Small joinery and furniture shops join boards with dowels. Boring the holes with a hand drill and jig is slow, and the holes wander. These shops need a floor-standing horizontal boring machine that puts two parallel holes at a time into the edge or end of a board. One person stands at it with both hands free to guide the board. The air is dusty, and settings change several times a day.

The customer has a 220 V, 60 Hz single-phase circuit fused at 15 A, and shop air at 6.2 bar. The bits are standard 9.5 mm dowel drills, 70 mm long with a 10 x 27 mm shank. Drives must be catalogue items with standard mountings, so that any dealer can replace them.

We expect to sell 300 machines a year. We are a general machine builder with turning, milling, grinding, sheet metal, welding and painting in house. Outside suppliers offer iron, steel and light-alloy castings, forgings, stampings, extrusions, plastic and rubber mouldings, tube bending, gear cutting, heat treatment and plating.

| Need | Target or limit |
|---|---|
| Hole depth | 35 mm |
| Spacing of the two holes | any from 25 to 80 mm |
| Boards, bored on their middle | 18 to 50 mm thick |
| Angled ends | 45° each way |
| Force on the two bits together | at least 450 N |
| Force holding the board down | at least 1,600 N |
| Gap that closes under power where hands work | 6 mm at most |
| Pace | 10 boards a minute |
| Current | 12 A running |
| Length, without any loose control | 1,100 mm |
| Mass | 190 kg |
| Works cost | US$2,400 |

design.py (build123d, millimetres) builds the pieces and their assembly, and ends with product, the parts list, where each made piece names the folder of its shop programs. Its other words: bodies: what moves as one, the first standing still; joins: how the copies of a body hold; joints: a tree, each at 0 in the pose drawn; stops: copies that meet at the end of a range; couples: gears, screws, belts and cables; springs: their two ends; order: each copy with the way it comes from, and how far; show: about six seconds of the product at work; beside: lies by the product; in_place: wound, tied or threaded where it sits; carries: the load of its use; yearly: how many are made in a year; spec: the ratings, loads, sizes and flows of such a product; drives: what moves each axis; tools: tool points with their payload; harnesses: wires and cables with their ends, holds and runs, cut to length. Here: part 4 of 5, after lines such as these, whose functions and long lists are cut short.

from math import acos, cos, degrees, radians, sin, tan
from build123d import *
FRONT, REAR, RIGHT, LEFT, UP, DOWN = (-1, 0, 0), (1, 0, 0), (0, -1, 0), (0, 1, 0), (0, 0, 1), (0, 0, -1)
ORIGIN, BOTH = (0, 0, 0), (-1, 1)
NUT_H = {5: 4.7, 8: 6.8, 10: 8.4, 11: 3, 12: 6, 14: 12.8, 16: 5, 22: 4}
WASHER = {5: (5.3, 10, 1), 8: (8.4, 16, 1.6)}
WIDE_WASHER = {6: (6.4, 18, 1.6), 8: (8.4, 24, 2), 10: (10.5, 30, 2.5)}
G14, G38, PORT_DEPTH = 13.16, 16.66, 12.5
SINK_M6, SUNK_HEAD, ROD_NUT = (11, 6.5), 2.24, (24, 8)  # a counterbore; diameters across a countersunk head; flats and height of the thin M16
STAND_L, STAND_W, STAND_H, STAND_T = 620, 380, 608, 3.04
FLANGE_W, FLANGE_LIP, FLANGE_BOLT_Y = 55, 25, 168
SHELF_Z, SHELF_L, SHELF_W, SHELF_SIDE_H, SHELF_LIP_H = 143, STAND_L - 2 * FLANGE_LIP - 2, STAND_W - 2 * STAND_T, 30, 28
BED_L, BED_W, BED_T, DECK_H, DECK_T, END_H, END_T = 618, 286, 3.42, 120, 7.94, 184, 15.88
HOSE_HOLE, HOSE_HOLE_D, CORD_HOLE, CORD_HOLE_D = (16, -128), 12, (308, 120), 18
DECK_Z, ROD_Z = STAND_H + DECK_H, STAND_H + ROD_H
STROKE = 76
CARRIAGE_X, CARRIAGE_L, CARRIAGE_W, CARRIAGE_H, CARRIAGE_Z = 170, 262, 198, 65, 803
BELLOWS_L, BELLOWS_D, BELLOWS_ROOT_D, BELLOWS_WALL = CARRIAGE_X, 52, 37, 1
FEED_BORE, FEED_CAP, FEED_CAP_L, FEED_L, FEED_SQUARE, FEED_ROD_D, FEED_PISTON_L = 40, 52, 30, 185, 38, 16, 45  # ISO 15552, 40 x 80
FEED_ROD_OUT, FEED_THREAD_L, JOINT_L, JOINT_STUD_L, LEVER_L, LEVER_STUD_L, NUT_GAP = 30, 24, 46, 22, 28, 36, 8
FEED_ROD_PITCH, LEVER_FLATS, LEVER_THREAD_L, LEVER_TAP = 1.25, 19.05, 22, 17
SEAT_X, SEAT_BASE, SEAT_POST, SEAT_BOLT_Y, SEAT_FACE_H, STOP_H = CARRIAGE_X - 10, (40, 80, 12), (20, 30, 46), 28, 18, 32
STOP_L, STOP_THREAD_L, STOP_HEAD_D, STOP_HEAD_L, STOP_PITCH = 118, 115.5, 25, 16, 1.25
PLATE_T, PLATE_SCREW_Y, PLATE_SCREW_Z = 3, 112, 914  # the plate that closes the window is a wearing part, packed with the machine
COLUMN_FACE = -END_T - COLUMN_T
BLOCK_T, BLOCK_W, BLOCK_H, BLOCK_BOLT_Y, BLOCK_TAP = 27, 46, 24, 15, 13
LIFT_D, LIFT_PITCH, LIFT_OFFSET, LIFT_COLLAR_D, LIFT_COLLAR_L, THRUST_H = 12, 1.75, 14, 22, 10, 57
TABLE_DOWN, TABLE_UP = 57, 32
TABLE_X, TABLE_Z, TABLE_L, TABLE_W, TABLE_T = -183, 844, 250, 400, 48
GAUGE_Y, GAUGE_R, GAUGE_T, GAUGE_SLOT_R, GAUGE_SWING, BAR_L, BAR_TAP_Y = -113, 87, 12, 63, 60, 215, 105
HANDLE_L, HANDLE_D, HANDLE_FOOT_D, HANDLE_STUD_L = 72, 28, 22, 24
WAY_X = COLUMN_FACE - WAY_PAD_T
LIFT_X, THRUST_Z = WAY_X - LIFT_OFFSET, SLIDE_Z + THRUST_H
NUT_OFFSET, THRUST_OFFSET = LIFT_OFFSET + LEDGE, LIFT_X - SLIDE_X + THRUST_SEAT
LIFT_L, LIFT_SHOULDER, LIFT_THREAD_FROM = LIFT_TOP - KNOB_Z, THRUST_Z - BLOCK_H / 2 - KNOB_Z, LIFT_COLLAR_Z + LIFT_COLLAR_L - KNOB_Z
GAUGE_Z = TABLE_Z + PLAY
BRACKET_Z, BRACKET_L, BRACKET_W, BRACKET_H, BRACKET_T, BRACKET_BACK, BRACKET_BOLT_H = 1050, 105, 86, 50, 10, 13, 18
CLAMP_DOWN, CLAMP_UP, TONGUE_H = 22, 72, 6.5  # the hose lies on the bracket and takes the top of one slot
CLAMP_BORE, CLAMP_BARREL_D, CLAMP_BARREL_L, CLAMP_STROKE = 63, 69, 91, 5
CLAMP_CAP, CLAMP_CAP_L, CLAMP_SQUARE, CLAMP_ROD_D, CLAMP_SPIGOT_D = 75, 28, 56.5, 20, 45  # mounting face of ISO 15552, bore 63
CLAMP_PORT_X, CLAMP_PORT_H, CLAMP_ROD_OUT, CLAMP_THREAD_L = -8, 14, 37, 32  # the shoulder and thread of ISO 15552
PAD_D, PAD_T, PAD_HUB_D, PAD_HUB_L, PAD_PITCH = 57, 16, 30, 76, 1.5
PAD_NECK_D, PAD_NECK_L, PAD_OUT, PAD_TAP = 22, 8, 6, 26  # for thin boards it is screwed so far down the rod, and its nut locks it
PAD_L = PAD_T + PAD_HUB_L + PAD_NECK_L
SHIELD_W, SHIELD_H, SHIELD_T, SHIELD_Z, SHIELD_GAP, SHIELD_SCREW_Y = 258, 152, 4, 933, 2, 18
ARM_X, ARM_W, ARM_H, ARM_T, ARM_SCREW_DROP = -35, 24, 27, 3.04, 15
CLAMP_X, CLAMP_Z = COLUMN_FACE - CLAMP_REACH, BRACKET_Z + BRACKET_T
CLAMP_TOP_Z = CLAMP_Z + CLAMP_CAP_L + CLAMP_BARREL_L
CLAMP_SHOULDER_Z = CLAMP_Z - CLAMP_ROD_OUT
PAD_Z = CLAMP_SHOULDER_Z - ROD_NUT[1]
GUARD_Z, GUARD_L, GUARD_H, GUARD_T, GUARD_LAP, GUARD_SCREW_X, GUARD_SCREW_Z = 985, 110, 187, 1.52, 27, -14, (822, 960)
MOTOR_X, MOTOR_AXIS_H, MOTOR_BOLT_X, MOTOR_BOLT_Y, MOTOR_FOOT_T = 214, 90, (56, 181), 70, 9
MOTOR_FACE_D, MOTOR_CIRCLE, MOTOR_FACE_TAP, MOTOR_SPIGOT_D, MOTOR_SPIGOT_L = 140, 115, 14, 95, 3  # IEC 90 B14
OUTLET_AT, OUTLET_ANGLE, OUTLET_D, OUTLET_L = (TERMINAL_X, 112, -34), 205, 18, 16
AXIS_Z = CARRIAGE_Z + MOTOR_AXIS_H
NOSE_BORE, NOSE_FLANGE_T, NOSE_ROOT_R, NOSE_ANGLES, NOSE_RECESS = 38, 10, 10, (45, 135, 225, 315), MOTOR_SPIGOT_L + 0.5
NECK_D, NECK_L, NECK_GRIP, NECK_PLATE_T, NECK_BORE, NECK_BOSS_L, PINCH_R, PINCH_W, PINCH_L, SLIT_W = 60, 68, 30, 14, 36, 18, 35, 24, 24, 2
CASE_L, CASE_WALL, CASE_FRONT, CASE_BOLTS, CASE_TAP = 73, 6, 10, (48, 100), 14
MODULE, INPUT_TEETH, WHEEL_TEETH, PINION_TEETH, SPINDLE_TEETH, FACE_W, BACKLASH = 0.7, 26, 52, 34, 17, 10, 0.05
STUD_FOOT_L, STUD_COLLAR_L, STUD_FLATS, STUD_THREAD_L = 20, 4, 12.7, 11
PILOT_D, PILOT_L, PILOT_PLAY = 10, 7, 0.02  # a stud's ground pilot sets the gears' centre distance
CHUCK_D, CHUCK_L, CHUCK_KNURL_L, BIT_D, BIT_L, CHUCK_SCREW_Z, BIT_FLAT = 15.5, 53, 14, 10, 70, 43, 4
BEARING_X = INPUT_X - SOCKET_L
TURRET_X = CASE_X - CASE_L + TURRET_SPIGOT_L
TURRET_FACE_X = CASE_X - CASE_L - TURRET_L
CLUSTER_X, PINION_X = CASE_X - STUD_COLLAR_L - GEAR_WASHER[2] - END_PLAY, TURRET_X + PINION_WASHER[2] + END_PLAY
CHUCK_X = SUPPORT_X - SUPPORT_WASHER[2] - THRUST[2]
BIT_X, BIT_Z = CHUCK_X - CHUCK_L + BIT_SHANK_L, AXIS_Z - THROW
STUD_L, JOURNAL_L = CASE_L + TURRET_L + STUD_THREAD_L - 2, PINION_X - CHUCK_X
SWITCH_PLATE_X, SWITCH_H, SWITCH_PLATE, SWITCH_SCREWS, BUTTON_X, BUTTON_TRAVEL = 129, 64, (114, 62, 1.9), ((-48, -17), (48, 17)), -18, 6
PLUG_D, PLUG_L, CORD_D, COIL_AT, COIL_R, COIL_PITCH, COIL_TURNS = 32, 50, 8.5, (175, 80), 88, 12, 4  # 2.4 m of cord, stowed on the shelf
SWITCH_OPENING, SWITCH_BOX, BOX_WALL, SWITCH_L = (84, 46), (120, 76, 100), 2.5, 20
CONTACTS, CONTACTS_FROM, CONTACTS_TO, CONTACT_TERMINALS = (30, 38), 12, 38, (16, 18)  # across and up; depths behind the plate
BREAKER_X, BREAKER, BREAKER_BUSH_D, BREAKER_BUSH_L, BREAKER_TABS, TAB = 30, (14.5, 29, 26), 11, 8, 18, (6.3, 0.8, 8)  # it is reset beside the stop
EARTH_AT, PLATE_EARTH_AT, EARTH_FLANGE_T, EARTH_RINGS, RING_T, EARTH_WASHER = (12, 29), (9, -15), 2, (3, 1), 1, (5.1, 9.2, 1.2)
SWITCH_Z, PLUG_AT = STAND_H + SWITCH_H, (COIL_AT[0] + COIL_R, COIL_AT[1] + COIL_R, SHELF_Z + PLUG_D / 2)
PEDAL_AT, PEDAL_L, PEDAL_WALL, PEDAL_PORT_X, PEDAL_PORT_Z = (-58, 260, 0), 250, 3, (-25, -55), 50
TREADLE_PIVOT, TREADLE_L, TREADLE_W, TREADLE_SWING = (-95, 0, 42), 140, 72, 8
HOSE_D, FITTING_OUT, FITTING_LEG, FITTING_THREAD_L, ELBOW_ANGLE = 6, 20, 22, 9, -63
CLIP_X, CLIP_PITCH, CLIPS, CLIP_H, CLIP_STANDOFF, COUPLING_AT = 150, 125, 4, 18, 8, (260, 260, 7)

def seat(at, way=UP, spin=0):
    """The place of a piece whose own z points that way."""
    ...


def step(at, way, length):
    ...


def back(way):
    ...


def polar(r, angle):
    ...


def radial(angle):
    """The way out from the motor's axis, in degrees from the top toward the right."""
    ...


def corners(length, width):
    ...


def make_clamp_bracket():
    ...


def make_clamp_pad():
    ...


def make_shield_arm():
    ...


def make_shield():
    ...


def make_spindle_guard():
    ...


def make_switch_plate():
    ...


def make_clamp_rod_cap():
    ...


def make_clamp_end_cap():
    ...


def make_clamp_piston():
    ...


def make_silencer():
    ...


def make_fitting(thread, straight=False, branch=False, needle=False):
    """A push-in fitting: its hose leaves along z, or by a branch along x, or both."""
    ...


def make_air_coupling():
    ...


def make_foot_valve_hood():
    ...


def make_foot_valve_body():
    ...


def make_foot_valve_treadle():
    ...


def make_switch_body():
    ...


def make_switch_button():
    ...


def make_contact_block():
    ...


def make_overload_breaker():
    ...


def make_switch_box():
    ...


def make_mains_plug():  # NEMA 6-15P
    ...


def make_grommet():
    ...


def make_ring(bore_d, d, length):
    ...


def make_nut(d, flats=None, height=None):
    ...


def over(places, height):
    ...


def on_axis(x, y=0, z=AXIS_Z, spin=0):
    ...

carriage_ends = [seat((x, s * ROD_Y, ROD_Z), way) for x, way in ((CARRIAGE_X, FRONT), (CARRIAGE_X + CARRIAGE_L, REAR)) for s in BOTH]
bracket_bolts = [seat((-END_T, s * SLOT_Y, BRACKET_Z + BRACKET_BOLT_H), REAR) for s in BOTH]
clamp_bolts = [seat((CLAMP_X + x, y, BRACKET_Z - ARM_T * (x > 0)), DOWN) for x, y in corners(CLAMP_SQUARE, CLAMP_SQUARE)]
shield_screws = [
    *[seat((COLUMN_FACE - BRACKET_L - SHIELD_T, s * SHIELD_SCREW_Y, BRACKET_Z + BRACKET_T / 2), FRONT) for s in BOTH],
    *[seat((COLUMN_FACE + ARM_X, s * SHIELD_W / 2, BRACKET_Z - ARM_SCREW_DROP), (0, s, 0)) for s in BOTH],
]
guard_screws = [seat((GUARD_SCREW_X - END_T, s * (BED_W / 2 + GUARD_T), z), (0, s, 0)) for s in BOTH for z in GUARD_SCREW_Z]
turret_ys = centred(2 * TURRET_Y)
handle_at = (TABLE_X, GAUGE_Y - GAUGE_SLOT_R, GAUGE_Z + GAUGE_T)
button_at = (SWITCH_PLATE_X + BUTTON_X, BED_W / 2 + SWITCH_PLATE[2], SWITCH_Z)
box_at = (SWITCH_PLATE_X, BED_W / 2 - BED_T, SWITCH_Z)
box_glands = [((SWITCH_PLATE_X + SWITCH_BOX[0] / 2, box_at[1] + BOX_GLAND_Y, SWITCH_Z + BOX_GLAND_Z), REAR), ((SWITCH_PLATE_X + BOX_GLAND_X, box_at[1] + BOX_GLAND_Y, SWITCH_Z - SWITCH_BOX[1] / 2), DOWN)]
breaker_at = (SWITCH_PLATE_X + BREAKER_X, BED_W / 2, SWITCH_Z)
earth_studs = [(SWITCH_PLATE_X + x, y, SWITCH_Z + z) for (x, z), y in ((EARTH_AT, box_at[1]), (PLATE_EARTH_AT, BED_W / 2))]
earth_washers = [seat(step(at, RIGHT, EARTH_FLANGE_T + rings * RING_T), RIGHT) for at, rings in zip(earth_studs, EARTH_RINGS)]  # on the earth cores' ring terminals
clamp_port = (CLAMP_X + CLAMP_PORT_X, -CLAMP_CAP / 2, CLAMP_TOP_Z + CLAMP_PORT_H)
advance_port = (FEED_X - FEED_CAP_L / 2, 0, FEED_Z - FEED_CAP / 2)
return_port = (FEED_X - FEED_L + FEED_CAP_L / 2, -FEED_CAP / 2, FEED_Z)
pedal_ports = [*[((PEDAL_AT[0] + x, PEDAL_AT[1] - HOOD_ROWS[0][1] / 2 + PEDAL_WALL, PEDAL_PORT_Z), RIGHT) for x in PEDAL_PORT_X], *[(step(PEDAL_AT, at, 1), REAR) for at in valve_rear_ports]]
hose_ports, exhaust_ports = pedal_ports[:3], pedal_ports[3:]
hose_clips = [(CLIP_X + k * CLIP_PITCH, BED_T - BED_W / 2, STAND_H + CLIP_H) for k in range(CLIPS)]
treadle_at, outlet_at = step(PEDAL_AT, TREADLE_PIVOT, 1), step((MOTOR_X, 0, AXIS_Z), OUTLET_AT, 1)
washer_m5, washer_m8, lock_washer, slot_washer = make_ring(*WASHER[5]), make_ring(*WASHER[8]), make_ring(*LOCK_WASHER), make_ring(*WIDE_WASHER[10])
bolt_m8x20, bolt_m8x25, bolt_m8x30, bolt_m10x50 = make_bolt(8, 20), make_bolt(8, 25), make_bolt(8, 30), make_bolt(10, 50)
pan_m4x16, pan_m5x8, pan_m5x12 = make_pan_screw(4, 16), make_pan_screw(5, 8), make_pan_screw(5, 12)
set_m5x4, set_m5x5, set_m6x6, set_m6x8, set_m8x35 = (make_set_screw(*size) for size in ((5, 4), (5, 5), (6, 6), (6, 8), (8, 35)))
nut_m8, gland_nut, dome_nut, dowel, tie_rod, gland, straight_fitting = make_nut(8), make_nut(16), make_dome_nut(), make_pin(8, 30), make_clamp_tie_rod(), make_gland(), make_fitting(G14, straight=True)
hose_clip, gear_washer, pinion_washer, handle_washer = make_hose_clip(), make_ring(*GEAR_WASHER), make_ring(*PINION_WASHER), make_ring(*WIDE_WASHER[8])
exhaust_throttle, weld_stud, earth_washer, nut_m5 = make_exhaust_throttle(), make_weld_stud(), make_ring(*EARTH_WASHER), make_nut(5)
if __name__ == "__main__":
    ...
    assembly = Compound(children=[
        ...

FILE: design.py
        *[seat((CHUCK_X - CHUCK_SCREW_Z, y - BIT_FLAT - 4, BIT_Z), RIGHT) * set_m5x4 for y in turret_ys],  # Chuck screw
        *[on_axis(TURRET_FACE_X, y) * washer_m8 for y in turret_ys],  # Turret washer
        *[on_axis(TURRET_FACE_X - WASHER[8][2], y) * dome_nut for y in turret_ys],  # Turret nut

        Location((-END_T, 0, GUARD_Z)) * make_spindle_guard(),  # Spindle guard-1
        *[place * washer_m5 for place in guard_screws],  # Guard washer
        *[place * pan_m5x12 for place in over(guard_screws, WASHER[5][2])],  # Guard screw
        Location((COLUMN_FACE, 0, BRACKET_Z)) * make_clamp_bracket(),  # Clamp bracket-1
        *[place * slot_washer for place in bracket_bolts],  # Bracket washer
        *[place * bolt_m10x50 for place in over(bracket_bolts, WIDE_WASHER[10][2])],  # Bracket bolt
        Location((CLAMP_X, 0, CLAMP_Z)) * make_clamp_rod_cap(),  # Clamp rod cap-1
        Location((CLAMP_X, 0, CLAMP_Z + CLAMP_CAP_L)) * make_ring(CLAMP_BORE, CLAMP_BARREL_D, CLAMP_BARREL_L),  # Clamp barrel-1
        Location((CLAMP_X, 0, CLAMP_TOP_Z)) * make_clamp_end_cap(),  # Clamp end cap-1
        *[Location((CLAMP_X + x, y, CLAMP_Z + CLAMP_CAP_L)) * tie_rod for x, y in corners(CLAMP_SQUARE, CLAMP_SQUARE)],  # Clamp tie rod
        Location((CLAMP_X, 0, CLAMP_SHOULDER_Z)) * make_clamp_piston(),  # Clamp piston-1
        Location((CLAMP_X, 0, PAD_Z)) * make_clamp_pad(),  # Clamp pad-1
        Location((CLAMP_X, 0, PAD_Z)) * make_nut(16, *ROD_NUT),  # Pad lock nut-1

        Location((COLUMN_FACE + ARM_X, 0, BRACKET_Z)) * make_shield_arm(),  # Shield arm-1
        *[place * bolt_m8x25 for place in clamp_bolts],  # Clamp bolt
        Location((COLUMN_FACE - BRACKET_L - SHIELD_T, 0, SHIELD_Z)) * make_shield(),  # Shield-1
        *[place * washer_m5 for place in shield_screws],  # Shield washer
        *[place * pan_m5x12 for place in over(shield_screws, WASHER[5][2])],  # Shield screw

        seat(clamp_port, RIGHT, ELBOW_ANGLE) * make_fitting(G38, branch=True),  # Clamp elbow-1
        seat((*clamp_port[:2], CLAMP_Z + CLAMP_PORT_H), RIGHT) * make_silencer(),  # Silencer-1
        seat(advance_port, DOWN, 90) * make_fitting(G14, straight=True, branch=True),  # Run tee-1
        seat(return_port, RIGHT, -90) * make_fitting(G14, branch=True, needle=True),  # Speed control-1
        Location(PEDAL_AT) * make_foot_valve_body(),  # Foot valve body-1
        Location(PEDAL_AT) * make_foot_valve_hood(),  # Foot valve hood-1
        Location(treadle_at) * make_foot_valve_treadle(),  # Foot valve treadle-1
        *[seat(at, way) * straight_fitting for at, way in hose_ports],  # Straight fitting
        *[seat(at, way) * exhaust_throttle for at, way in exhaust_ports],  # Exhaust throttle
        *[seat(at, LEFT) * hose_clip for at in hose_clips],  # Hose clip
        seat(COUPLING_AT, REAR, 30) * make_air_coupling(),  # Air coupling-1

        Location((SWITCH_PLATE_X, BED_W / 2, SWITCH_Z)) * make_switch_plate(),  # Switch plate-1
        *[seat((SWITCH_PLATE_X + x, button_at[1], SWITCH_Z + z), LEFT) * pan_m4x16 for x, z in SWITCH_SCREWS],  # Switch screw
        seat(button_at, LEFT) * make_switch_body(),  # Switch body-1
        seat(button_at, LEFT) * make_switch_button(),  # Switch button-1
        seat(step(button_at, RIGHT, SWITCH_PLATE[2]), RIGHT) * make_nut(22),  # Switch nut-1
        Location(button_at) * make_contact_block(),  # Contact block-1
        Location(box_at) * make_switch_box(),  # Switch box-1
        seat(breaker_at, RIGHT) * make_overload_breaker(),  # Overload breaker-1
        seat(step(breaker_at, LEFT, SWITCH_PLATE[2]), LEFT) * make_nut(BREAKER_BUSH_D),  # Breaker nut-1
        *[seat(at, way) * gland for at, way in box_glands],  # Cable gland
        Location((*CORD_HOLE, DECK_Z)) * make_grommet(),  # Grommet-1
        *[seat(step(at, way, -BOX_WALL), back(way)) * gland_nut for at, way in box_glands],  # Gland nut
        *[seat(at, RIGHT) * weld_stud for at in earth_studs],  # Earth stud
        *[place * earth_washer for place in earth_washers],  # Earth washer
        *[place * nut_m5 for place in over(earth_washers, EARTH_WASHER[2])],  # Earth nut
        seat(PLUG_AT, REAR) * make_mains_plug(),  # Mains plug-1
    ])


def copies(name, last, first=1):
    return [f"{name}-{k}" for k in range(first, last + 1)]


def one(*names):
    return [f"{name}-1" for name in names]


def thread(d, pitch, at, way, length, male=False):
    return {"male": male, "d": d, "pitch": pitch, "from": at, "to": step(at, way, length)}


def male(d, pitch, start, end):
    return thread(d, pitch, (0, 0, start), UP, end - start, True)


def female(d, pitch, start, end):
    return thread(d, pitch, (0, 0, start), UP, end - start)


def put(names, way, travel=40):
    return {"put": [names] if isinstance(names, str) else names, "from": way, "travel": travel}


def lead_in(names, *path):
    return {"put": names, "path": path}


def group(name, first, *steps):
    return {"group": name, "steps": [{"put": [first] if isinstance(first, str) else first}, *steps]}


def screwed(washer, screw, way, last, first=1, travel=40):
    return put(copies(washer, last, first), way, 10), put(copies(screw, last, first), way, travel)


def stand_bolted(first, last, way):
    return put(copies("Stand bolt", last, first), way, 25), *[put(copies(name, last, first), back(way), 20) for name in ("Stand washer", "Stand nut")]


def nuts_from_rear(first, way):
    """Two washers and nuts a side, brought in through the stand's open rear."""
    return [
        lead_in(copies(name, k + 1, k), step(ORIGIN, way, 100), (0, -s * FLANGE_BOLT_Y, 0), (STAND_L, 0, 0))
        for s, k in zip(BOTH, (first, first + 2)) for name in ("Stand washer", "Stand nut")
    ]


def joint(name, kind, on, moves, at, axis, **more):
    return {"name": name, "type": kind, "on": on, "moves": moves, "at": at, "axis": axis, **more}


GREEN, YELLOW, SLATE, GREY, BLACK = "#3f8a70 paint", "#f6b617 paint", "#4a515c paint", "#6f7574 paint", "blackened steel"
SHEET, IRON, FREE_STEEL, GEAR_STEEL = "mild steel S235", "cast iron", "free-cutting steel 11SMnPb30", "case-hardening steel 16MnCr5"
MOTOR = "induction motor IEC 90L B34 (feet and B14 face), 220 V single-phase 1500 W 3450 rpm, with start capacitor and centrifugal switch"
FEED_CYLINDER, CLAMP_CYLINDER = "air cylinder ISO 15552 40 x 80, double-acting, cushioned", "air cylinder 63 x 5, single-acting with spring return, ISO 15552 front, M16x1.5"
FOOT_VALVE, SWITCH = "foot valve 5/2 G1/4 with spring return and hood", "push-pull mushroom stop switch, 22 mm, 2-pole 250 V 20 A"
PIPE_PITCH, MOTOR_AMPS = 1.337, 12
ZINC_PLATED = ("ISO4017", "ISO7045", "ISO7089", "ISO4032", "ISO4035")

made = {  # material, finish, threads
    "Side panel": (SHEET, GREEN), "Shelf": (SHEET, GREEN), "Brace": (SHEET, GREEN), "Front panel": (SHEET, GREEN), "Oval plate": ("aluminium 5052-H32", "aluminium"),
    "Right bed side": (SHEET, GREEN), "Left bed side": (SHEET, GREEN), "Deck": (SHEET, GREEN), "Front plate": (SHEET, GREEN), "Rear plate": (SHEET, GREEN),
    "Guide rod": ("steel C45", "chrome"), "Rod collar": (FREE_STEEL, BLACK), "Carriage": (IRON, GREEN), "Guide bush": ("bronze CuSn12", "bronze"), "Bellows": ("rubber CR", "black rubber"),
    "Leading block": ("ductile iron", GREEN), "Cylinder flange": (SHEET, BLACK),
    "Joint lever": (FREE_STEEL, BLACK, female(12, FEED_ROD_PITCH, 0, LEVER_TAP), male(14, 2, LEVER_L + LEVER_STUD_L - LEVER_THREAD_L, LEVER_L + LEVER_STUD_L)),
    "Stop seat": ("ductile iron", GREEN, thread(10, STOP_PITCH, (0, 0, STOP_H), FRONT, SEAT_POST[0])),
    "Depth screw": (FREE_STEEL, BLACK, male(10, STOP_PITCH, 0, STOP_THREAD_L)),
    "Column": (IRON, GREEN), "Slide": (IRON, GREEN), "Gib": ("steel C45", "steel"), "Thrust block": (IRON, "cast iron"),
    "Table": (IRON, GREEN),  # its ground top is bare, like the castings' ways and seats
    "Height nut": ("bronze CuSn12", "bronze", thread(LIFT_D, LIFT_PITCH, (NUT_OFFSET, 0, -BLOCK_H / 2), UP, BLOCK_H)),
    "Height screw": ("steel C45", "steel", male(LIFT_D, LIFT_PITCH, LIFT_THREAD_FROM, LIFT_L)),
    "Height collar": (FREE_STEEL, BLACK), "Height knob": (FREE_STEEL, BLACK), "Gauge bar": ("steel C45", BLACK), "Gauge head": ("aluminium A356", "#3a3b3e paint"),
    "Drive spindle": ("steel C45", BLACK), "Spindle nose": (IRON, GREEN), "Head neck": ("aluminium A356", GREY), "Head case": ("aluminium A356", GREY),
    "Turret": ("steel C45", "steel"), "Input shaft": (GEAR_STEEL, "steel"), "Cluster gear": (GEAR_STEEL, "steel"),
    "Turret stud": (GEAR_STEEL, "steel", male(8, 1.25, -STUD_FOOT_L, -PILOT_L), male(8, 1.25, STUD_L - STUD_THREAD_L, STUD_L)),
    "Bit spindle": (GEAR_STEEL, "steel"), "Bit chuck": ("steel C45", "steel"),
    "Spindle guard": ("steel DC01", YELLOW), "Clamp bracket": ("ductile iron", YELLOW), "Clamp pad": (FREE_STEEL, BLACK), "Shield arm": (SHEET, BLACK), "Shield": ("PC", "clear"),
    "Switch plate": ("steel DC01", GREEN), "Gauge scale": ("aluminium 5052-H32", "aluminium"),
    "Gear spacer": (FREE_STEEL, "steel"), "Spindle spacer": (FREE_STEEL, "steel"),
}
made["Head neck"] += tuple(thread(8, 1.25, (0, y, NECK_L - PILOT_L), DOWN, STUD_FOOT_L - PILOT_L + 2) for y in turret_ys)

standard = {
    "Stand bolt": "ISO4017 M8x20", "Flange bolt": "ISO4017 M8x30", "Motor bolt": "ISO4017 M8x25", "Clamp bolt": "ISO4017 M8x25", "Bracket bolt": "ISO4017 M10x50",
    "Block screw": "ISO4762 M8x25", "Seat screw": "ISO4762 M8x25", "Table screw": "ISO4762 M8x30", "Column screw": "ISO4762 M8x35",
    "Cylinder screw": "ISO4762 M6x20", "Thrust block screw": "ISO4762 M6x16", "Height nut screw": "ISO4762 M6x30", "End screw": "ISO4762 M6x12", "Nose screw": "ISO10642 M8x20",
    "Pinch screw": "ISO4762 M6x25", "Case screw": "ISO4762 M5x25", "Guard screw": "ISO7045 M5x12", "Shield screw": "ISO7045 M5x12", "Switch screw": "ISO7045 M4x16",
    "Collar screw": "ISO4026 M6x8", "Gib screw": "ISO4026 M8x35", "Height set screw": "ISO4026 M5x5", "Spindle screw": "ISO4026 M6x6", "Chuck screw": "ISO4026 M5x4",
    "Gauge screw": "ISO4026 M8x8",  # jacks the bar against the slot's flanks
    "Stand nut": "ISO4032 M8", "Gib nut": "ISO4032 M8", "Joint nut": "ISO4035 M12x1.25", "Lever nut": "ISO4032 M14", "Depth lock nut": "ISO4032 M10x1.25", "Earth nut": "ISO4032 M5",
    "Turret nut": "DIN1587 M8", "Pad lock nut": "ISO4035 M16x1.5",
    **dict.fromkeys(("Stand washer", "Flange washer", "Gib washer", "Motor washer", "Turret washer"), "ISO7089 M8"), "Guard washer": "ISO7089 M5", "Shield washer": "ISO7089 M5",
    "Column dowel": "ISO2338 8x30", "Gauge pin": "ISO2338 6x20", "Bearing inner ring": "BEARING 6004", "Bearing outer ring": "BEARING 6004", "Cable gland": "GLAND M16",
    "Turret O-ring": "ORING 49.5x1.5", "Chuck pin": "ISO2338 3x14",
}
platings = {**{name: "zinc steel" for name, size in standard.items() if size.startswith(ZINC_PLATED)}, "Thrust block screw": "zinc steel", "Turret washer": BLACK, "Turret nut": BLACK, "Nose screw": GREEN}

units = {  # as sold, material, finish, grams, threads
    "Motor housing": (MOTOR, IRON, GREEN, 17500, *[thread(8, 1.25, (0, *polar(MOTOR_CIRCLE / 2, a)), REAR, MOTOR_FACE_TAP) for a in NOSE_ANGLES]),
    "Motor rotor": (MOTOR, "steel", "dark grey paint", 5500), "Motor fan cover": (MOTOR, "steel", GREEN, 490),
    "Motor cover screw": (MOTOR, "steel", "zinc steel", 3), "Motor shield screw": (MOTOR, "steel", "zinc steel", 5),
    "Feed cylinder": (FEED_CYLINDER, "aluminium", "aluminium", 700, *[thread(6, 1, (x, y, 0), UP, 16) for x, y in corners(FEED_SQUARE, FEED_SQUARE)],
                      thread(G14, PIPE_PITCH, (-FEED_CAP / 2, 0, FEED_CAP_L / 2), REAR, PORT_DEPTH), thread(G14, PIPE_PITCH, (0, -FEED_CAP / 2, FEED_L - FEED_CAP_L / 2), LEFT, PORT_DEPTH)),
    "Feed piston": (FEED_CYLINDER, "steel", "chrome", 380, male(12, 1.25, 0, FEED_THREAD_L)),
    "Floating joint": ("floating joint M12x1.25", "steel", "zinc steel", 210, female(12, 1.25, 0, 19), male(12, 1.25, JOINT_L, JOINT_L + JOINT_STUD_L)),
    "Clamp rod cap": (CLAMP_CYLINDER, "aluminium", SLATE, 300, *[thread(8, 1.25, (x, y, 0), UP, 18) for x, y in corners(CLAMP_SQUARE, CLAMP_SQUARE)],
                      thread(G38, PIPE_PITCH, (CLAMP_PORT_X, -CLAMP_CAP / 2, CLAMP_PORT_H), LEFT, PORT_DEPTH)),
    "Clamp end cap": (CLAMP_CYLINDER, "aluminium", SLATE, 270, thread(G38, PIPE_PITCH, (CLAMP_PORT_X, -CLAMP_CAP / 2, CLAMP_PORT_H), LEFT, PORT_DEPTH)),
    "Clamp barrel": (CLAMP_CYLINDER, "aluminium", "aluminium", 155), "Clamp tie rod": (CLAMP_CYLINDER, "steel", "chrome", 50),
    "Clamp piston": (CLAMP_CYLINDER, "steel", "chrome", 620, male(16, 1.5, -CLAMP_THREAD_L, 0)),
    "Foot valve body": (FOOT_VALVE, "aluminium", "black paint", 620, *[thread(G14, PIPE_PITCH, step(at, PEDAL_AT, -1), back(way), PORT_DEPTH) for at, way in pedal_ports]),
    "Foot valve hood": (FOOT_VALVE, "ABS", "#f6b617 plastic", 270), "Foot valve treadle": (FOOT_VALVE, "aluminium", "aluminium", 150),
    "Clamp elbow": ("push-in elbow G3/8 for 6 hose", "brass", "#d8d5cc plastic", 30, male(G38, PIPE_PITCH, -FITTING_THREAD_L, 0)),
    "Silencer": ("sintered silencer G3/8", "brass", "brass", 20, male(G38, PIPE_PITCH, -FITTING_THREAD_L, 0)),
    "Exhaust throttle": ("exhaust throttle with sintered silencer G1/4", "brass", "brass", 25, male(G14, PIPE_PITCH, -FITTING_THREAD_L, 0)),
    "Run tee": ("push-in run tee G1/4 for 6 hose", "brass", "#d8d5cc plastic", 26, male(G14, PIPE_PITCH, -FITTING_THREAD_L, 0)),
    "Speed control": ("meter-out speed control elbow G1/4 for 6 hose", "brass", "#d8d5cc plastic", 36, male(G14, PIPE_PITCH, -FITTING_THREAD_L, 0)),
    "Straight fitting": ("push-in fitting G1/4 for 6 hose", "brass", "nickel", 18, male(G14, PIPE_PITCH, -FITTING_THREAD_L, 0)),
    "Hose clip": ("self-adhesive clip for 6 hose", "PA6", "black plastic", 2), "Air coupling": ("quick coupling plug with push-in end for 6 hose", "brass", "nickel", 25),
    "Mains plug": ("mains plug NEMA 6-15P 250 V 15 A", "PVC", "black plastic", 55), "Grommet": ("strain-relief grommet 8.5 x 18 x 8", "rubber CR", "black rubber", 4),
    "Switch body": (SWITCH, "PA6 V0", "#e8cf3a plastic", 18, male(22, 1, -CONTACTS_FROM, 0)), "Switch button": (SWITCH, "PA6", "#d8281e plastic", 12),
    "Switch nut": ("panel nut M22x1", "brass", "nickel", 7, female(22, 1, 0, NUT_H[22])),
    "Contact block": ("snap-on contact block for a 22 mm stop switch, 2-pole 250 V 20 A", "PA6 V0", "black plastic", 35),
    "Overload breaker": ("thermal overload circuit breaker 13 A 250 V, push to reset", "PA6 V0", "black plastic", 18, male(BREAKER_BUSH_D, 1, -BREAKER_BUSH_L, 0)),
    "Breaker nut": ("panel nut M11x1", "brass", "nickel", 2, female(BREAKER_BUSH_D, 1, 0, NUT_H[BREAKER_BUSH_D])),
    "Switch box": ("switch back box 120 x 76 x 100", "ABS V0", "black plastic", 125, *[thread(4, 0.7, (x, 0, z), RIGHT, 14) for x, z in SWITCH_SCREWS]),
    "Gland nut": ("gland lock nut M16x1.5", "PA6", "black plastic", 1, female(16, 1.5, 0, NUT_H[16])),
    "Earth stud": ("flanged weld stud M5x12", SHEET, "steel", 3, male(5, 0.8, 2, 14)),
    "Lock handle": ("fluted handle 28 x 72 with steel stud M8x24", "PA6", "#3a3b3e plastic", 60, male(8, 1.25, -HANDLE_STUD_L, 0)),
    "Grease plug": ("filler and breather plug M8", "PA6", "black plastic", 2, male(8, 1.25, -CASE_WALL, 0)),
    "Dowel drill": ("dowel drill 9.5 x 70, right-hand, shank 10 x 27", "high-speed steel M2", "steel", 28),
    **dict.fromkeys(("Gear needle bearing", "Spindle needle bearing"), ("drawn-cup needle bearing HK0810", "bearing steel 100Cr6", "steel", 3)),
    "Gear washer": ("bronze thrust washer 8 x 18 x 1", "bronze CuSn12", "bronze", 1.8), "Pinion washer": ("bronze thrust washer 8 x 14 x 1", "bronze CuSn12", "bronze", 0.9),
    "Thrust bearing": ("thrust ball bearing F8-16M", "bearing steel 100Cr6", "steel", 4), "Support washer": ("support washer DIN 988 SS 10x16x1.2", "spring steel", "steel", 1.2),
    "Ball oiler": ("drive-in ball oiler DIN 3410 F 6", "brass", "brass", 1),
    "Spindle lip seal": ("radial shaft lip seal G 12x16x3, NBR", "rubber NBR", "black rubber", 0.6), "Shaft key": ("parallel key DIN 6885 A 8x7x40", "steel C45", "steel", 17),
    "Shaft circlip": ("circlip DIN 471 20x1.2", "spring steel", BLACK, 1.3), "Bore circlip": ("circlip DIN 472 42x1.75", "spring steel", BLACK, 5.4),
    **dict.fromkeys(("Block washer", "Seat washer", "Table washer", "Flange lock washer", "Motor lock washer"), ("lock washer DIN 127 M8", "spring steel", "zinc steel", 1.6)),
    "Earth washer": ("lock washer DIN 127 M5", "spring steel", "zinc steel", 0.4),
    "End washer": ("wide washer ISO 7093 M6", "steel", "zinc steel", 2.8), "Handle washer": ("wide washer ISO 7093 M8", "steel", "zinc steel", 6.2),
    "Bracket washer": ("wide washer ISO 7093 M10", "steel", "zinc steel", 12),
}

motor_case = [*one("Motor housing", "Motor fan cover"), *copies("Motor cover screw", 6), *copies("Motor shield screw", 3)]
clamp_case = [*one("Clamp rod cap", "Clamp barrel", "Clamp end cap"), *copies("Clamp tie rod", 4)]
foot_valve = one("Foot valve body", "Foot valve hood", "Foot valve treadle")
hands = ((1, "right", turret_ys[0]), (2, "left", turret_ys[1]))
retracted = {"feed": -STROKE}

BOARD_T, HOLE_DEPTH, CLAMP_SET = 19, 38, 21
table_set, depth_set = BIT_Z - BOARD_T / 2 - TABLE_Z, COLUMN_FACE - PLATE_T - HOLE_DEPTH - BIT_X + BIT_L
clamp_run = PAD_Z - PAD_L - PAD_OUT - CLAMP_SET - BIT_Z - BOARD_T / 2


def port(on, at, out):
    return {"on": on, "by": "fitting", "at": at, "out": out}


def hose(name, colour, start, end, via, holds=None):
    return {"name": name, "ends": {"a": start, "b": end}, "holds": holds or {}, "runs": [["a", *via, "b"]],
            "cables": [{"kind": f"{colour} PU hose 6x4", "d": HOSE_D, "from": "a", "to": "b"}]}


def contact(column, row):
    """A terminal of the stop switch: its line side is toward the front, L1 is the upper pole."""
    at = (button_at[0] + column * CONTACT_TERMINALS[0] / 2, button_at[1] - CONTACTS_TO, SWITCH_Z + row * CONTACT_TERMINALS[1] / 2)
    return {"on": "Contact block-1", "by": "ferrule", "at": at, "out": RIGHT}


def breaker_tab(way):
    return {"on": "Overload breaker-1", "by": "spade 6.3", "at": step(step(breaker_at, way, BREAKER_TABS / 2), RIGHT, BREAKER[2] + TAB[2]), "out": RIGHT, "row": REAR}


def earth_ring(k, out, stud=1):
    return {"on": f"Earth stud-{stud}", "by": "ring M5", "at": step(earth_studs[stud - 1], RIGHT, EARTH_FLANGE_T + (k - 1) * RING_T), "out": out, "row": RIGHT}


def cord(name, far, holds, via, strip, tails):
    """A three-core cord that is stripped in the switch box; tails are the end and the way of L1, L2 and PE."""
    cores = list(enumerate((("L1", "black", MOTOR_AMPS), ("L2", "white", MOTOR_AMPS), ("PE", "green-yellow", 0)), 1))
    return {
        "name": name, "after": "Grommet-1", "holds": holds,
        "ends": {"far": far, "strip": {"by": "strip", **strip}, **{net: end for net, (end, *_) in tails.items()}},
        "runs": [["far", *via, "box", 26, "strip"], *[["strip", *way, net] for net, (_, *way) in tails.items()]],
        "cables": [{"kind": "3x2.5 flexible cable", "d": CORD_D, "from": "far", "to": "strip", "cores": [[net, str(k), str(k), colour, amps] for k, (net, colour, amps) in cores]}],
        "wires": [[net, f"strip.{k}", f"{net}.1", f"2.5 mm2 {colour}", amps] for k, (net, colour, amps) in cores],
    }


def gland_hold(k, at, way):
    return {"by": f"Cable gland-{k}", "at": step(at, way, 10), "along": way, "after": "@switch box"}


# Current: 220 V single phase, 12 A, from a 15 A branch circuit. The mains cord feeds both poles of the stop switch. L1 goes on through the
# overload breaker, L2 directly, by the motor cord to the motor's terminal box. Both earth cores land on the stud in the bed, and a link
# earths the switch plate from there.
# Air: 6.2 bar, 1.7 litres of free air a stroke, from the coupling to the foot valve. Its advance hose feeds the rear of the feed cylinder and,
# from the tee there, the clamp; its return hose feeds the front of the feed cylinder through the speed control, whose back pressure holds the
# carriage until the clamp is tight. The throttle in the advance's exhaust is set for a return of 250 mm/s into the cylinder's cushion: it keeps
# the clamp down until the bits are out, and lets it lift within 2 s.
elbow_way = (cos(radians(ELBOW_ANGLE)), 0, sin(radians(ELBOW_ANGLE)))
pedal_ends = [port(f"Straight fitting-{k}", step(at, way, FITTING_OUT), way) for k, (at, way) in enumerate(hose_ports, 1)]
tee_at = step(advance_port, DOWN, FITTING_OUT)
cord_coil = [step((*COIL_AT, SHELF_Z + CORD_D / 2), (*polar(1, 90 + a), 0), COIL_R - COIL_PITCH * a / 360) for a in range(0, 360 * COIL_TURNS + 1, 30)]
harnesses = [
    hose(
        "Clamp hose", "blue", port("Clamp elbow-1", step(step(clamp_port, RIGHT, FITTING_OUT), elbow_way, FITTING_LEG), elbow_way), port("Run tee-1", step(tee_at, RIGHT, FITTING_LEG), RIGHT),
        [950, (-92, -52, 1128), (-60, -31, 1106), (-16, -29, 1096), (50, -20, 1060), (122, -15, 1015), (175, -35, 984), (201, -64, 962), (205, -100, 920), (180, -128, 880),
         (125, -136, 850), (60, -134, 820), (20, -130, 780), (*HOSE_HOLE, DECK_Z), (55, -130, 655), *[item for k in range(1, CLIPS) for item in (f"clip {k}", CLIP_PITCH)], f"clip {CLIPS}", 145],
        {f"clip {k}": {"by": f"Hose clip-{k}", "at": step(at, LEFT, CLIP_STANDOFF), "along": REAR} for k, at in enumerate(hose_clips, 1)},
    ),
    hose("Advance hose", "blue", pedal_ends[0], port("Run tee-1", step(tee_at, DOWN, FITTING_LEG), DOWN), [1110, (-80, 100, 80), (-30, 25, 145), (60, 5, 152), (300, 0, 190), (470, 0, 310), (555, 0, 430)]),
    hose("Return hose", "red", pedal_ends[1], port("Speed control-1", step(step(return_port, RIGHT, FITTING_OUT), DOWN, FITTING_LEG), DOWN),
         [1115, (-108, 80, 80), (-40, -20, 145), (60, -45, 152), (250, -46, 190), (395, -46, 340), (433, -46, 520)]),
    hose("Supply hose", "black", pedal_ends[2], port("Air coupling-1", COUPLING_AT, FRONT), [310, (120, 260, 10)]),
    cord(
        "Mains cord", {"on": "Mains plug-1", "by": "mould", "at": PLUG_AT, "out": FRONT}, {"box": gland_hold(2, *box_glands[1])},
        [2250, *cord_coil, (110, 70, 260), (93, 62, 480)], {"at": step(box_glands[1][0], UP, 16), "along": UP},
        {"L1": (contact(-1, 1), 105), "L2": (contact(-1, -1), 105), "PE": (earth_ring(1, FRONT), 140, (95, 90, 695))},
    ),
    cord(
        "Motor cord", {"on": "Motor housing-1", "by": "mould", "at": step(outlet_at, radial(OUTLET_ANGLE), OUTLET_L), "out": radial(OUTLET_ANGLE)},
        {"deck": {"by": "Grommet-1", "at": (*CORD_HOLE, DECK_Z - DECK_T / 2), "along": DOWN}, "box": gland_hold(1, *box_glands[0])},
        [300, (338, 185, 812), (328, 200, 780), (316, 150, 765), "deck", 180, (308, 105, 675), (245, 70, 655)], {"at": step(box_glands[0][0], FRONT, 16), "along": FRONT},
        {"L1": (breaker_tab(UP), 100), "L2": (contact(1, -1), 115), "PE": (earth_ring(2, REAR), 145, (172, 100, 698))},
    ),
    {
        "name": "Breaker link", "after": "Contact block-1", "ends": {"switch": contact(1, 1), "breaker": breaker_tab(DOWN)}, "runs": [["switch", 85, "breaker"]],
        "wires": [["L1", "switch.1", "breaker.1", "2.5 mm2 black", MOTOR_AMPS]],
    },
    {
        "name": "Earth link", "after": "Grommet-1", "ends": {"bed": earth_ring(3, (0.9, 0, -0.44)), "plate": earth_ring(1, UP, 2)}, "runs": [["bed", 130, (150, 100, 695), "plate"]],
        "wires": [["PE", "bed.1", "plate.1", "2.5 mm2 green-yellow", 0]],
    },
]

product = {
    "name": "Pneumatic horizontal boring machine",
    "yearly": 300,
    "pieces": {
        **{name: {"folder": name.lower().replace(" ", "_"), "material": material, "finish": finish, "threads": threads} for name, (material, finish, *threads) in made.items()},
        **{name: {"bought": size, **({"finish": platings[name]} if name in platings else {})} for name, size in standard.items()},
        **{name: {"bought": sold, "material": material, "finish": finish, "grams": grams, "threads": threads} for name, (sold, material, finish, grams, *threads) in units.items()},
    },
    "bodies": {  # a needle or thrust bearing is one ring on one body, and lock nuts stay with what they bear on
        "frame": copies("Side panel", 2),
        "carriage": [
            *one("Carriage", "Leading block", "Feed piston", "Floating joint", "Joint lever", "Lever nut", "Spindle nose", "Head neck", "Pinch screw", "Bore circlip", "Head case", "Grease plug"), *motor_case,
            *[c for name in ("Guide bush", "Bellows", "Block washer", "Block screw", "Motor washer", "Motor lock washer", "Motor bolt", "Nose screw", "Gear washer", "Case screw") for c in copies(name, 4)],
            *[c for name in ("Ball oiler", "Joint nut", "Bearing outer ring", "Turret stud", "Turret O-ring", "Turret washer", "Turret nut") for c in copies(name, 2)],
        ],
        "spindle": [*one("Motor rotor", "Shaft key", "Drive spindle"), *copies("Spindle screw", 2)],
        "input shaft": [*one("Input shaft", "Shaft circlip"), *copies("Bearing inner ring", 2)],
        **{f"{hand} gear": [f"Cluster gear-{k}", f"Gear spacer-{k}", *copies("Gear needle bearing", 2 * k, 2 * k - 1)] for k, hand, _ in hands},
        **{f"{hand} turret": [*[f"{name}-{k}" for name in ("Turret", "Spindle spacer", "Support washer", "Spindle lip seal")], *copies("Spindle needle bearing", 2 * k, 2 * k - 1)] for k, hand, _ in hands},
        **{f"{hand} bit": [f"{name}-{k}" for name in ("Bit spindle", "Pinion washer", "Thrust bearing", "Bit chuck", "Chuck pin", "Dowel drill", "Chuck screw")] for k, hand, _ in hands},
        "depth screw": ["Depth screw-1"],
        "table": [
            *one("Slide", "Gib", "Thrust block", "Table"), *copies("Thrust block screw", 2), *copies("Table washer", 4), *copies("Table screw", 4),
            *[c for name in ("Gib screw", "Gib washer", "Gib nut") for c in copies(name, 3)],
        ],
        "height screw": [*one("Height screw", "Height collar", "Height knob", "End washer", "End screw"), *copies("Height set screw", 2)],
        "gauge bar": one("Gauge bar", "Gauge pin", "Gauge screw"),
        "gauge head": one("Gauge head", "Gauge scale"),
        "lock handle": ["Lock handle-1", *copies("Handle washer", 2)],
        "clamp": [
            *one("Clamp bracket", "Shield arm", "Shield", "Clamp elbow", "Silencer"), *clamp_case, *copies("Bracket washer", 2), *copies("Bracket bolt", 2),
            *[c for name in ("Clamp bolt", "Shield washer", "Shield screw") for c in copies(name, 4)],
        ],
        "clamp rod": ["Clamp piston-1"],
        "pad": one("Clamp pad", "Pad lock nut"),
        "treadle": ["Foot valve treadle-1"],
        "button": ["Switch button-1"],
    },
    "joins": [  # the nose and spindle screws, turret studs, lever nut and end screw also have threadlocker, and the head's joint face a film of flange sealant
        ["Oval plate-1", "Front panel-1", "glue"], ["Gauge scale-1", "Gauge head-1", "glue"], *[[clip, "Right bed side-1", "glue"] for clip in copies("Hose clip", CLIPS)],
        ["Mains plug-1", "Shelf-1", "rests"], ["Grommet-1", "Deck-1", "snap"], ["Contact block-1", "Switch body-1", "snap"],
        *[[a, b, "weld"] for a in one("Right bed side", "Left bed side") for b in one("Deck", "Front plate", "Rear plate")],  # MIG fillets, inside
        *[["Deck-1", plate, "weld"] for plate in one("Front plate", "Rear plate")],
        ["Earth stud-1", "Left bed side-1", "weld"], ["Earth stud-2", "Switch plate-1", "weld"],  # stud welds
        *[[name, "Carriage-1", "press"] for name in (*copies("Guide bush", 4), *copies("Ball oiler", 2))],
        *[[cuff, bush, "snap"] for cuff, bush in zip(copies("Bellows", 4), copies("Guide bush", 4))],
        *[[pin, "Front plate-1", "press"] for pin in copies("Column dowel", 2)],
        ["Gauge pin-1", "Gauge bar-1", "press"],
        ["Head neck-1", "Spindle nose-1", "clamp"],  # with the pinch screw slack, the head turns on the nose and comes off
        *[[ring, "Input shaft-1", "press"] for ring in copies("Bearing inner ring", 2)],
        *[[f"Spindle lip seal-{k}", f"Turret-{k}", "press"] for k, _, _ in hands],
        *[[f"{name}-{k}", f"Bit chuck-{k}", "press"] for name in ("Bit spindle", "Chuck pin") for k, _, _ in hands],
        ["Shaft circlip-1", "Input shaft-1", "snap"], ["Bore circlip-1", "Head neck-1", "snap"],
        *[[cup, f"{seat_name}-{k}", "press"] for name, seat_name in (("Gear needle bearing", "Cluster gear"), ("Spindle needle bearing", "Turret")) for k in (1, 2) for cup in copies(name, 2 * k, 2 * k - 1)],
    ],

    "joints": [
        joint("feed", "slide", "frame", "carriage", (CARRIAGE_X + CARRIAGE_L / 2, 0, ROD_Z), FRONT, range=[-STROKE, 0]),
        joint("spindle", "hinge", "carriage", "spindle", (MOTOR_X, 0, AXIS_Z), FRONT),
        joint("input shaft", "hinge", "carriage", "input shaft", (BEARING_X, 0, AXIS_Z), FRONT),
        *[joint(f"{hand} gear", "hinge", "carriage", f"{hand} gear", (CLUSTER_X, y, AXIS_Z), FRONT) for _, hand, y in hands],
        *[joint(f"{hand} turret", "hinge", "carriage", f"{hand} turret", (TURRET_X, y, AXIS_Z), FRONT, holds_by=[f"Turret washer-{k}", f"Turret-{k}"]) for k, hand, y in hands],
        *[joint(f"{hand} bit", "hinge", f"{hand} turret", f"{hand} bit", (TURRET_X, y, BIT_Z), FRONT) for _, hand, y in hands],
        joint("depth", "screw", "frame", "depth screw", (SEAT_X, 0, DECK_Z + STOP_H), REAR, pitch=STOP_PITCH, range=[0, 360 * STROKE / STOP_PITCH], after=retracted, holds_by=["Depth lock nut-1", "Depth screw-1"]),
        joint("table", "slide", "frame", "table", (WAY_X, 0, THRUST_Z), UP, range=[-TABLE_DOWN, TABLE_UP], after=retracted),
        joint("height knob", "hinge", "table", "height screw", (LIFT_X, 0, THRUST_Z), UP, range=[-360 * TABLE_DOWN / LIFT_PITCH, 360 * TABLE_UP / LIFT_PITCH], after=retracted),
        joint("gauge", "slide", "table", "gauge bar", (TABLE_X, GAUGE_Y, TABLE_Z), LEFT, range=[-BAR_L, TABLE_W], after=retracted, comes_out=True, holds_by=["Gauge screw-1", "Table-1"]),
        joint("miter lock", "screw", "gauge bar", "lock handle", handle_at, UP, pitch=1.25, range=[0, 2160], comes_out=True),
        joint("miter", "hinge", "gauge bar", "gauge head", (TABLE_X, GAUGE_Y, GAUGE_Z), UP, range=[-GAUGE_SWING, GAUGE_SWING], after={**retracted, "miter lock": 180}, holds_by=["Handle washer-1", "Gauge head-1"]),
        joint("clamp height", "slide", "frame", "clamp", (COLUMN_FACE, 0, BRACKET_Z + BRACKET_BOLT_H), UP, range=[-CLAMP_DOWN, CLAMP_UP], holds_by=["Bracket washer-1", "Column-1"]),
        joint("clamp", "slide", "clamp", "clamp rod", (CLAMP_X, 0, CLAMP_Z), DOWN, range=[0, CLAMP_STROKE]),
        joint("pad height", "screw", "clamp rod", "pad", (CLAMP_X, 0, PAD_Z), DOWN, pitch=PAD_PITCH, range=[0, 360 * (CLAMP_THREAD_L + 1) / PAD_PITCH], comes_out=True, holds_by=["Pad lock nut-1", "Clamp piston-1"]),
        joint("pedal", "hinge", "frame", "treadle", treadle_at, RIGHT, range=[0, TREADLE_SWING], holds_by=["Foot valve treadle-1", "Foot valve body-1"]),  # it doesn't stay down: the valve's own spring lifts it
        joint("switch", "slide", "frame", "button", button_at, LEFT, range=[0, BUTTON_TRAVEL], holds_by=["Switch button-1", "Switch body-1"]),
    ],
    "stops": [
        {"joint": "feed", "at": 0, "between": ["Carriage-1", "Depth screw-1"]},
        {"joint": "feed", "at": -STROKE, "between": ["Feed piston-1", "Feed cylinder-1"]},
        {"joint": "table", "at": TABLE_UP, "between": ["Height collar-1", "Height nut-1"]},
        {"joint": "table", "at": -TABLE_DOWN, "between": ["End washer-1", "Height nut-1"]},
        {"joint": "clamp height", "at": -CLAMP_DOWN, "between": ["Bracket bolt-1", "Column-1"]},
        {"joint": "clamp height", "at": CLAMP_UP, "between": ["Clamp bracket-1", "Column-1"]},
        {"joint": "clamp", "at": 0, "between": ["Clamp piston-1", "Clamp end cap-1"]},
        {"joint": "clamp", "at": CLAMP_STROKE, "between": ["Clamp piston-1", "Clamp rod cap-1"]},
        *[{"joint": "miter", "at": s * GAUGE_SWING, "between": ["Gauge head-1", "Lock handle-1"]} for s in BOTH],
    ],
    "couples": [
        {"follows": "table", "drive": "height knob", "ratio": LIFT_PITCH / 360, "between": ["Height nut-1", "Height screw-1"]},
        {"follows": "input shaft", "drive": "spindle", "ratio": 1, "between": ["Input shaft-1", "Drive spindle-1"]},
        *[{"follows": f"{hand} gear", "drive": "input shaft", "ratio": -INPUT_TEETH / WHEEL_TEETH, "between": [f"Cluster gear-{k}", "Input shaft-1"]} for k, hand, _ in hands],
        # A pinion also rolls round its cluster gear while its turret is swivelled
        *[{"follows": f"{hand} bit", "drive": f"{hand} gear", "ratio": -PINION_TEETH / SPINDLE_TEETH, "between": [f"Bit spindle-{k}", f"Cluster gear-{k}"]} for k, hand, _ in hands],
    ],
    "springs": [  # the bellows only fold between carriage and rods, and return nothing
        {"copy": name, "from": ["carriage", tuple(place.position)], "to": ["frame", tuple(end.position)]}
        for name, place, end in zip(copies("Bellows", 4), carriage_ends, over(carriage_ends, BELLOWS_L))
    ],
    "drives": [  # cylinders at 6.2 bar; the clamp's own return spring takes about 80 N
        {"joint": "spindle", "by": ["Motor housing-1", "Motor rotor-1"], "rated": 4.1, "peak": 9, "speed": 3450 * 6, "brake": False},
        {"joint": "feed", "by": ["Feed cylinder-1", "Feed piston-1"], "rated": 650, "peak": 780, "speed": 50, "brake": False},
        {"joint": "clamp", "by": ["Clamp barrel-1", "Clamp piston-1"], "rated": 1800, "peak": 1850, "speed": 200, "brake": False},
    ],
    "tools": [
        {"on": "Table-1", "at": (CLAMP_X, 0, TABLE_Z), "payload_kg": 30},
        *[{"on": f"Dowel drill-{k}", "at": (BIT_X - BIT_L, y, BIT_Z), "payload_kg": 0.1} for k, _, y in hands],
    ],
    "beside": [*foot_valve, "Air coupling-1"],
    "harnesses": harnesses,
    "order": [
        {"put": ["Side panel-1"]},
        put("Shelf-1", LEFT, 80), *stand_bolted(1, 3, RIGHT),
        put("Side panel-2", LEFT, 80), *stand_bolted(4, 6, LEFT),
        put("Brace-1", FRONT), *stand_bolted(7, 8, FRONT),
        put("Brace-2", REAR), *stand_bolted(9, 10, REAR),
        put("Front panel-1", FRONT), put(copies("Stand bolt", 14, 11), FRONT), *nuts_from_rear(11, REAR), put("Oval plate-1", FRONT),
        group(
            "boring unit", "Deck-1",
            put("Right bed side-1", DOWN), put("Left bed side-1", DOWN), put("Earth stud-1", RIGHT), put("Front plate-1", FRONT), put("Rear plate-1", REAR), put(copies("Hose clip", CLIPS), LEFT),
            group(
                "feed drive", one("Feed cylinder", "Feed piston"),
                put("Cylinder flange-1", REAR), put(copies("Cylinder screw", 4), REAR), put("Run tee-1", DOWN), put("Speed control-1", RIGHT),
                *[put(name, FRONT) for name in ("Joint nut-1", "Floating joint-1", "Joint nut-2", "Joint lever-1")],
            ),
            group(
                "carriage", "Carriage-1",
                put(copies("Guide bush", 2), FRONT, 60), put(copies("Guide bush", 4, 3), REAR, 60), put(copies("Ball oiler", 2), UP),
                put("Leading block-1", DOWN), *screwed("Block washer", "Block screw", DOWN, 4),
                put(copies("Bellows", 2), FRONT), put(copies("Bellows", 4, 3), REAR),
            ),
            put("@carriage", UP, 180), put(copies("Rod collar", 2), UP, 60), put(copies("Guide rod", 2), FRONT, 660), put(copies("Collar screw", 2), UP),
            put("@feed drive", DOWN, 150), put(copies("Flange washer", 4), REAR), *screwed("Flange lock washer", "Flange bolt", REAR, 4), put("Lever nut-1", FRONT),
            group("depth stop", "Depth screw-1", put("Depth lock nut-1", REAR, 50), put("Stop seat-1", REAR, 60)),
            put("@depth stop", UP, 100), *screwed("Seat washer", "Seat screw", UP, 2),
            put("Column-1", FRONT), put(copies("Column screw", 4), FRONT, 60), put(copies("Column dowel", 2), FRONT, 60),
            put("Grommet-1", UP), *screwed("Earth washer", "Earth nut", RIGHT, 1, travel=20),
            group(
                "switch box", "Switch box-1",
                put("Cable gland-1", REAR), lead_in(["Gland nut-1"], (-30, 0, 0), (0, 100, 0)), put("Cable gland-2", DOWN), lead_in(["Gland nut-2"], (0, 0, 30), (0, 100, 0)),
            ),
            group(
                "switch", "Switch plate-1", *[put(f"Earth {name}-2", RIGHT, 20) for name in ("stud", "washer", "nut")], put("Overload breaker-1", RIGHT), put("Breaker nut-1", LEFT),
                put(one("Switch body", "Switch button"), LEFT, 50), put("Switch nut-1", RIGHT, 50), put("Contact block-1", RIGHT),
            ),
            put("@switch box", RIGHT, 20), put("@switch", LEFT, 50), put(copies("Switch screw", 2), LEFT),
        ),
        put("@boring unit", UP, 100), put(copies("Stand bolt", 18, 15), UP), *nuts_from_rear(15, DOWN),
        put("Height nut-1", FRONT), put(copies("Height nut screw", 2), FRONT),
        group("height screw", "Height screw-1", put("Thrust block-1", UP, 160), put("Height collar-1", UP, 140), put("Height set screw-1", RIGHT), put("Height knob-1", DOWN), put("Height set screw-2", RIGHT)),
        put("@height screw", DOWN, 200), put("End washer-1", UP), put("End screw-1", UP),
        put("Slide-1", UP, 220), put("Gib-1", UP, 220), put(copies("Thrust block screw", 2), FRONT),
        *[put(copies(name, 3), RIGHT) for name in ("Gib screw", "Gib washer", "Gib nut")],
        put("Table-1", UP), *screwed("Table washer", "Table screw", DOWN, 4),
        group(
            "motor", [*motor_case, "Motor rotor-1"],
            put("Shaft key-1", UP), put("Drive spindle-1", FRONT, 60), put(copies("Spindle screw", 2), RIGHT), put("Spindle nose-1", FRONT, 100), put(copies("Nose screw", 4), FRONT),
        ),
        put("@motor", UP),
        *[group(f"foot bolt {k}", f"Motor bolt-{k}", put(f"Motor lock washer-{k}", DOWN), put(f"Motor washer-{k}", DOWN)) for k in range(1, 5)],
        *[lead_in([f"@foot bolt {k}"], (0, 0, 22), (0, s * 100, 0)) for k, s in enumerate(2 * BOTH, 1)],
        group(
            "head", "Head neck-1",
            group("input", "Input shaft-1", *[put([f"Bearing inner ring-{k}", f"Bearing outer ring-{k}"], FRONT, 60) for k in (1, 2)], put("Shaft circlip-1", FRONT)),
            put("@input", REAR, 110), put("Bore circlip-1", REAR, 70), put(copies("Turret stud", 2), FRONT), put(copies("Gear washer", 2), FRONT, 120),
            *[s for k, hand, _ in hands for s in (
                group(f"{hand} gear", f"Cluster gear-{k}", put(f"Gear needle bearing-{2 * k - 1}", REAR), put(f"Gear spacer-{k}", FRONT), put(f"Gear needle bearing-{2 * k}", FRONT)),
                put(f"@{hand} gear", FRONT, 120),
            )],
            put(copies("Gear washer", 4, 3), FRONT, 100), put("Head case-1", FRONT, 120), {"put": copies("Turret O-ring", 2), "in_place": "opened"}, put("Grease plug-1", UP),
            *[s for k, hand, _ in hands for s in (
                group(
                    f"{hand} turret", f"Turret-{k}",
                    *[put(name, FRONT, 70) for name in (f"Spindle needle bearing-{2 * k - 1}", f"Spindle spacer-{k}", f"Spindle needle bearing-{2 * k}")],
                    put(f"Pinion washer-{k}", REAR), put(f"Bit spindle-{k}", REAR, 90),
                    *[put(f"{name}-{k}", FRONT) for name in ("Support washer", "Thrust bearing", "Spindle lip seal", "Bit chuck")], put(f"Chuck pin-{k}", RIGHT, 20),
                    put(f"Dowel drill-{k}", FRONT), put(f"Chuck screw-{k}", RIGHT, 10),
                ),
                put(f"@{hand} turret", FRONT, 100),
            )],
            put(copies("Case screw", 4), REAR), put(copies("Turret washer", 2), FRONT), put(copies("Turret nut", 2), FRONT),  # the turrets centre the case before it is screwed down
        ),
        put("@head", FRONT, 280), put("Pinch screw-1", UP),
        put("Spindle guard-1", UP, 420), *screwed("Guard washer", "Guard screw", RIGHT, 2), *screwed("Guard washer", "Guard screw", LEFT, 4, 3),
        group(
            "clamp", "Clamp bracket-1",
            put([*clamp_case, "Clamp piston-1"], UP, 130), put("Shield arm-1", DOWN), put(copies("Clamp bolt", 4), DOWN), put("Pad lock nut-1", DOWN, 60), put("Clamp pad-1", DOWN, 60),
            put(one("Clamp elbow", "Silencer"), RIGHT), put("Shield-1", FRONT, 120),
            *screwed("Shield washer", "Shield screw", FRONT, 2), *screwed("Shield washer", "Shield screw", RIGHT, 3, 3), *screwed("Shield washer", "Shield screw", LEFT, 4, 4),
        ),
        put("@clamp", FRONT), *screwed("Bracket washer", "Bracket bolt", REAR, 2, travel=60),
        group("miter gauge", "Gauge bar-1", *[put(name, UP) for name in (*one("Gauge pin", "Gauge head", "Gauge scale"), *copies("Handle washer", 2), "Lock handle-1")]),
        put("@miter gauge", RIGHT, BAR_L + 10), put("Gauge screw-1", UP, 20),
        group("pedal", foot_valve, put(copies("Straight fitting", 2), RIGHT), put(["Straight fitting-3", *copies("Exhaust throttle", 2)], REAR)),
        put("@pedal", UP), put("Air coupling-1", UP), lead_in(["Mains plug-1"], (0, -PLUG_AT[1], PLUG_D), (STAND_L, 0, 0)),
    ],
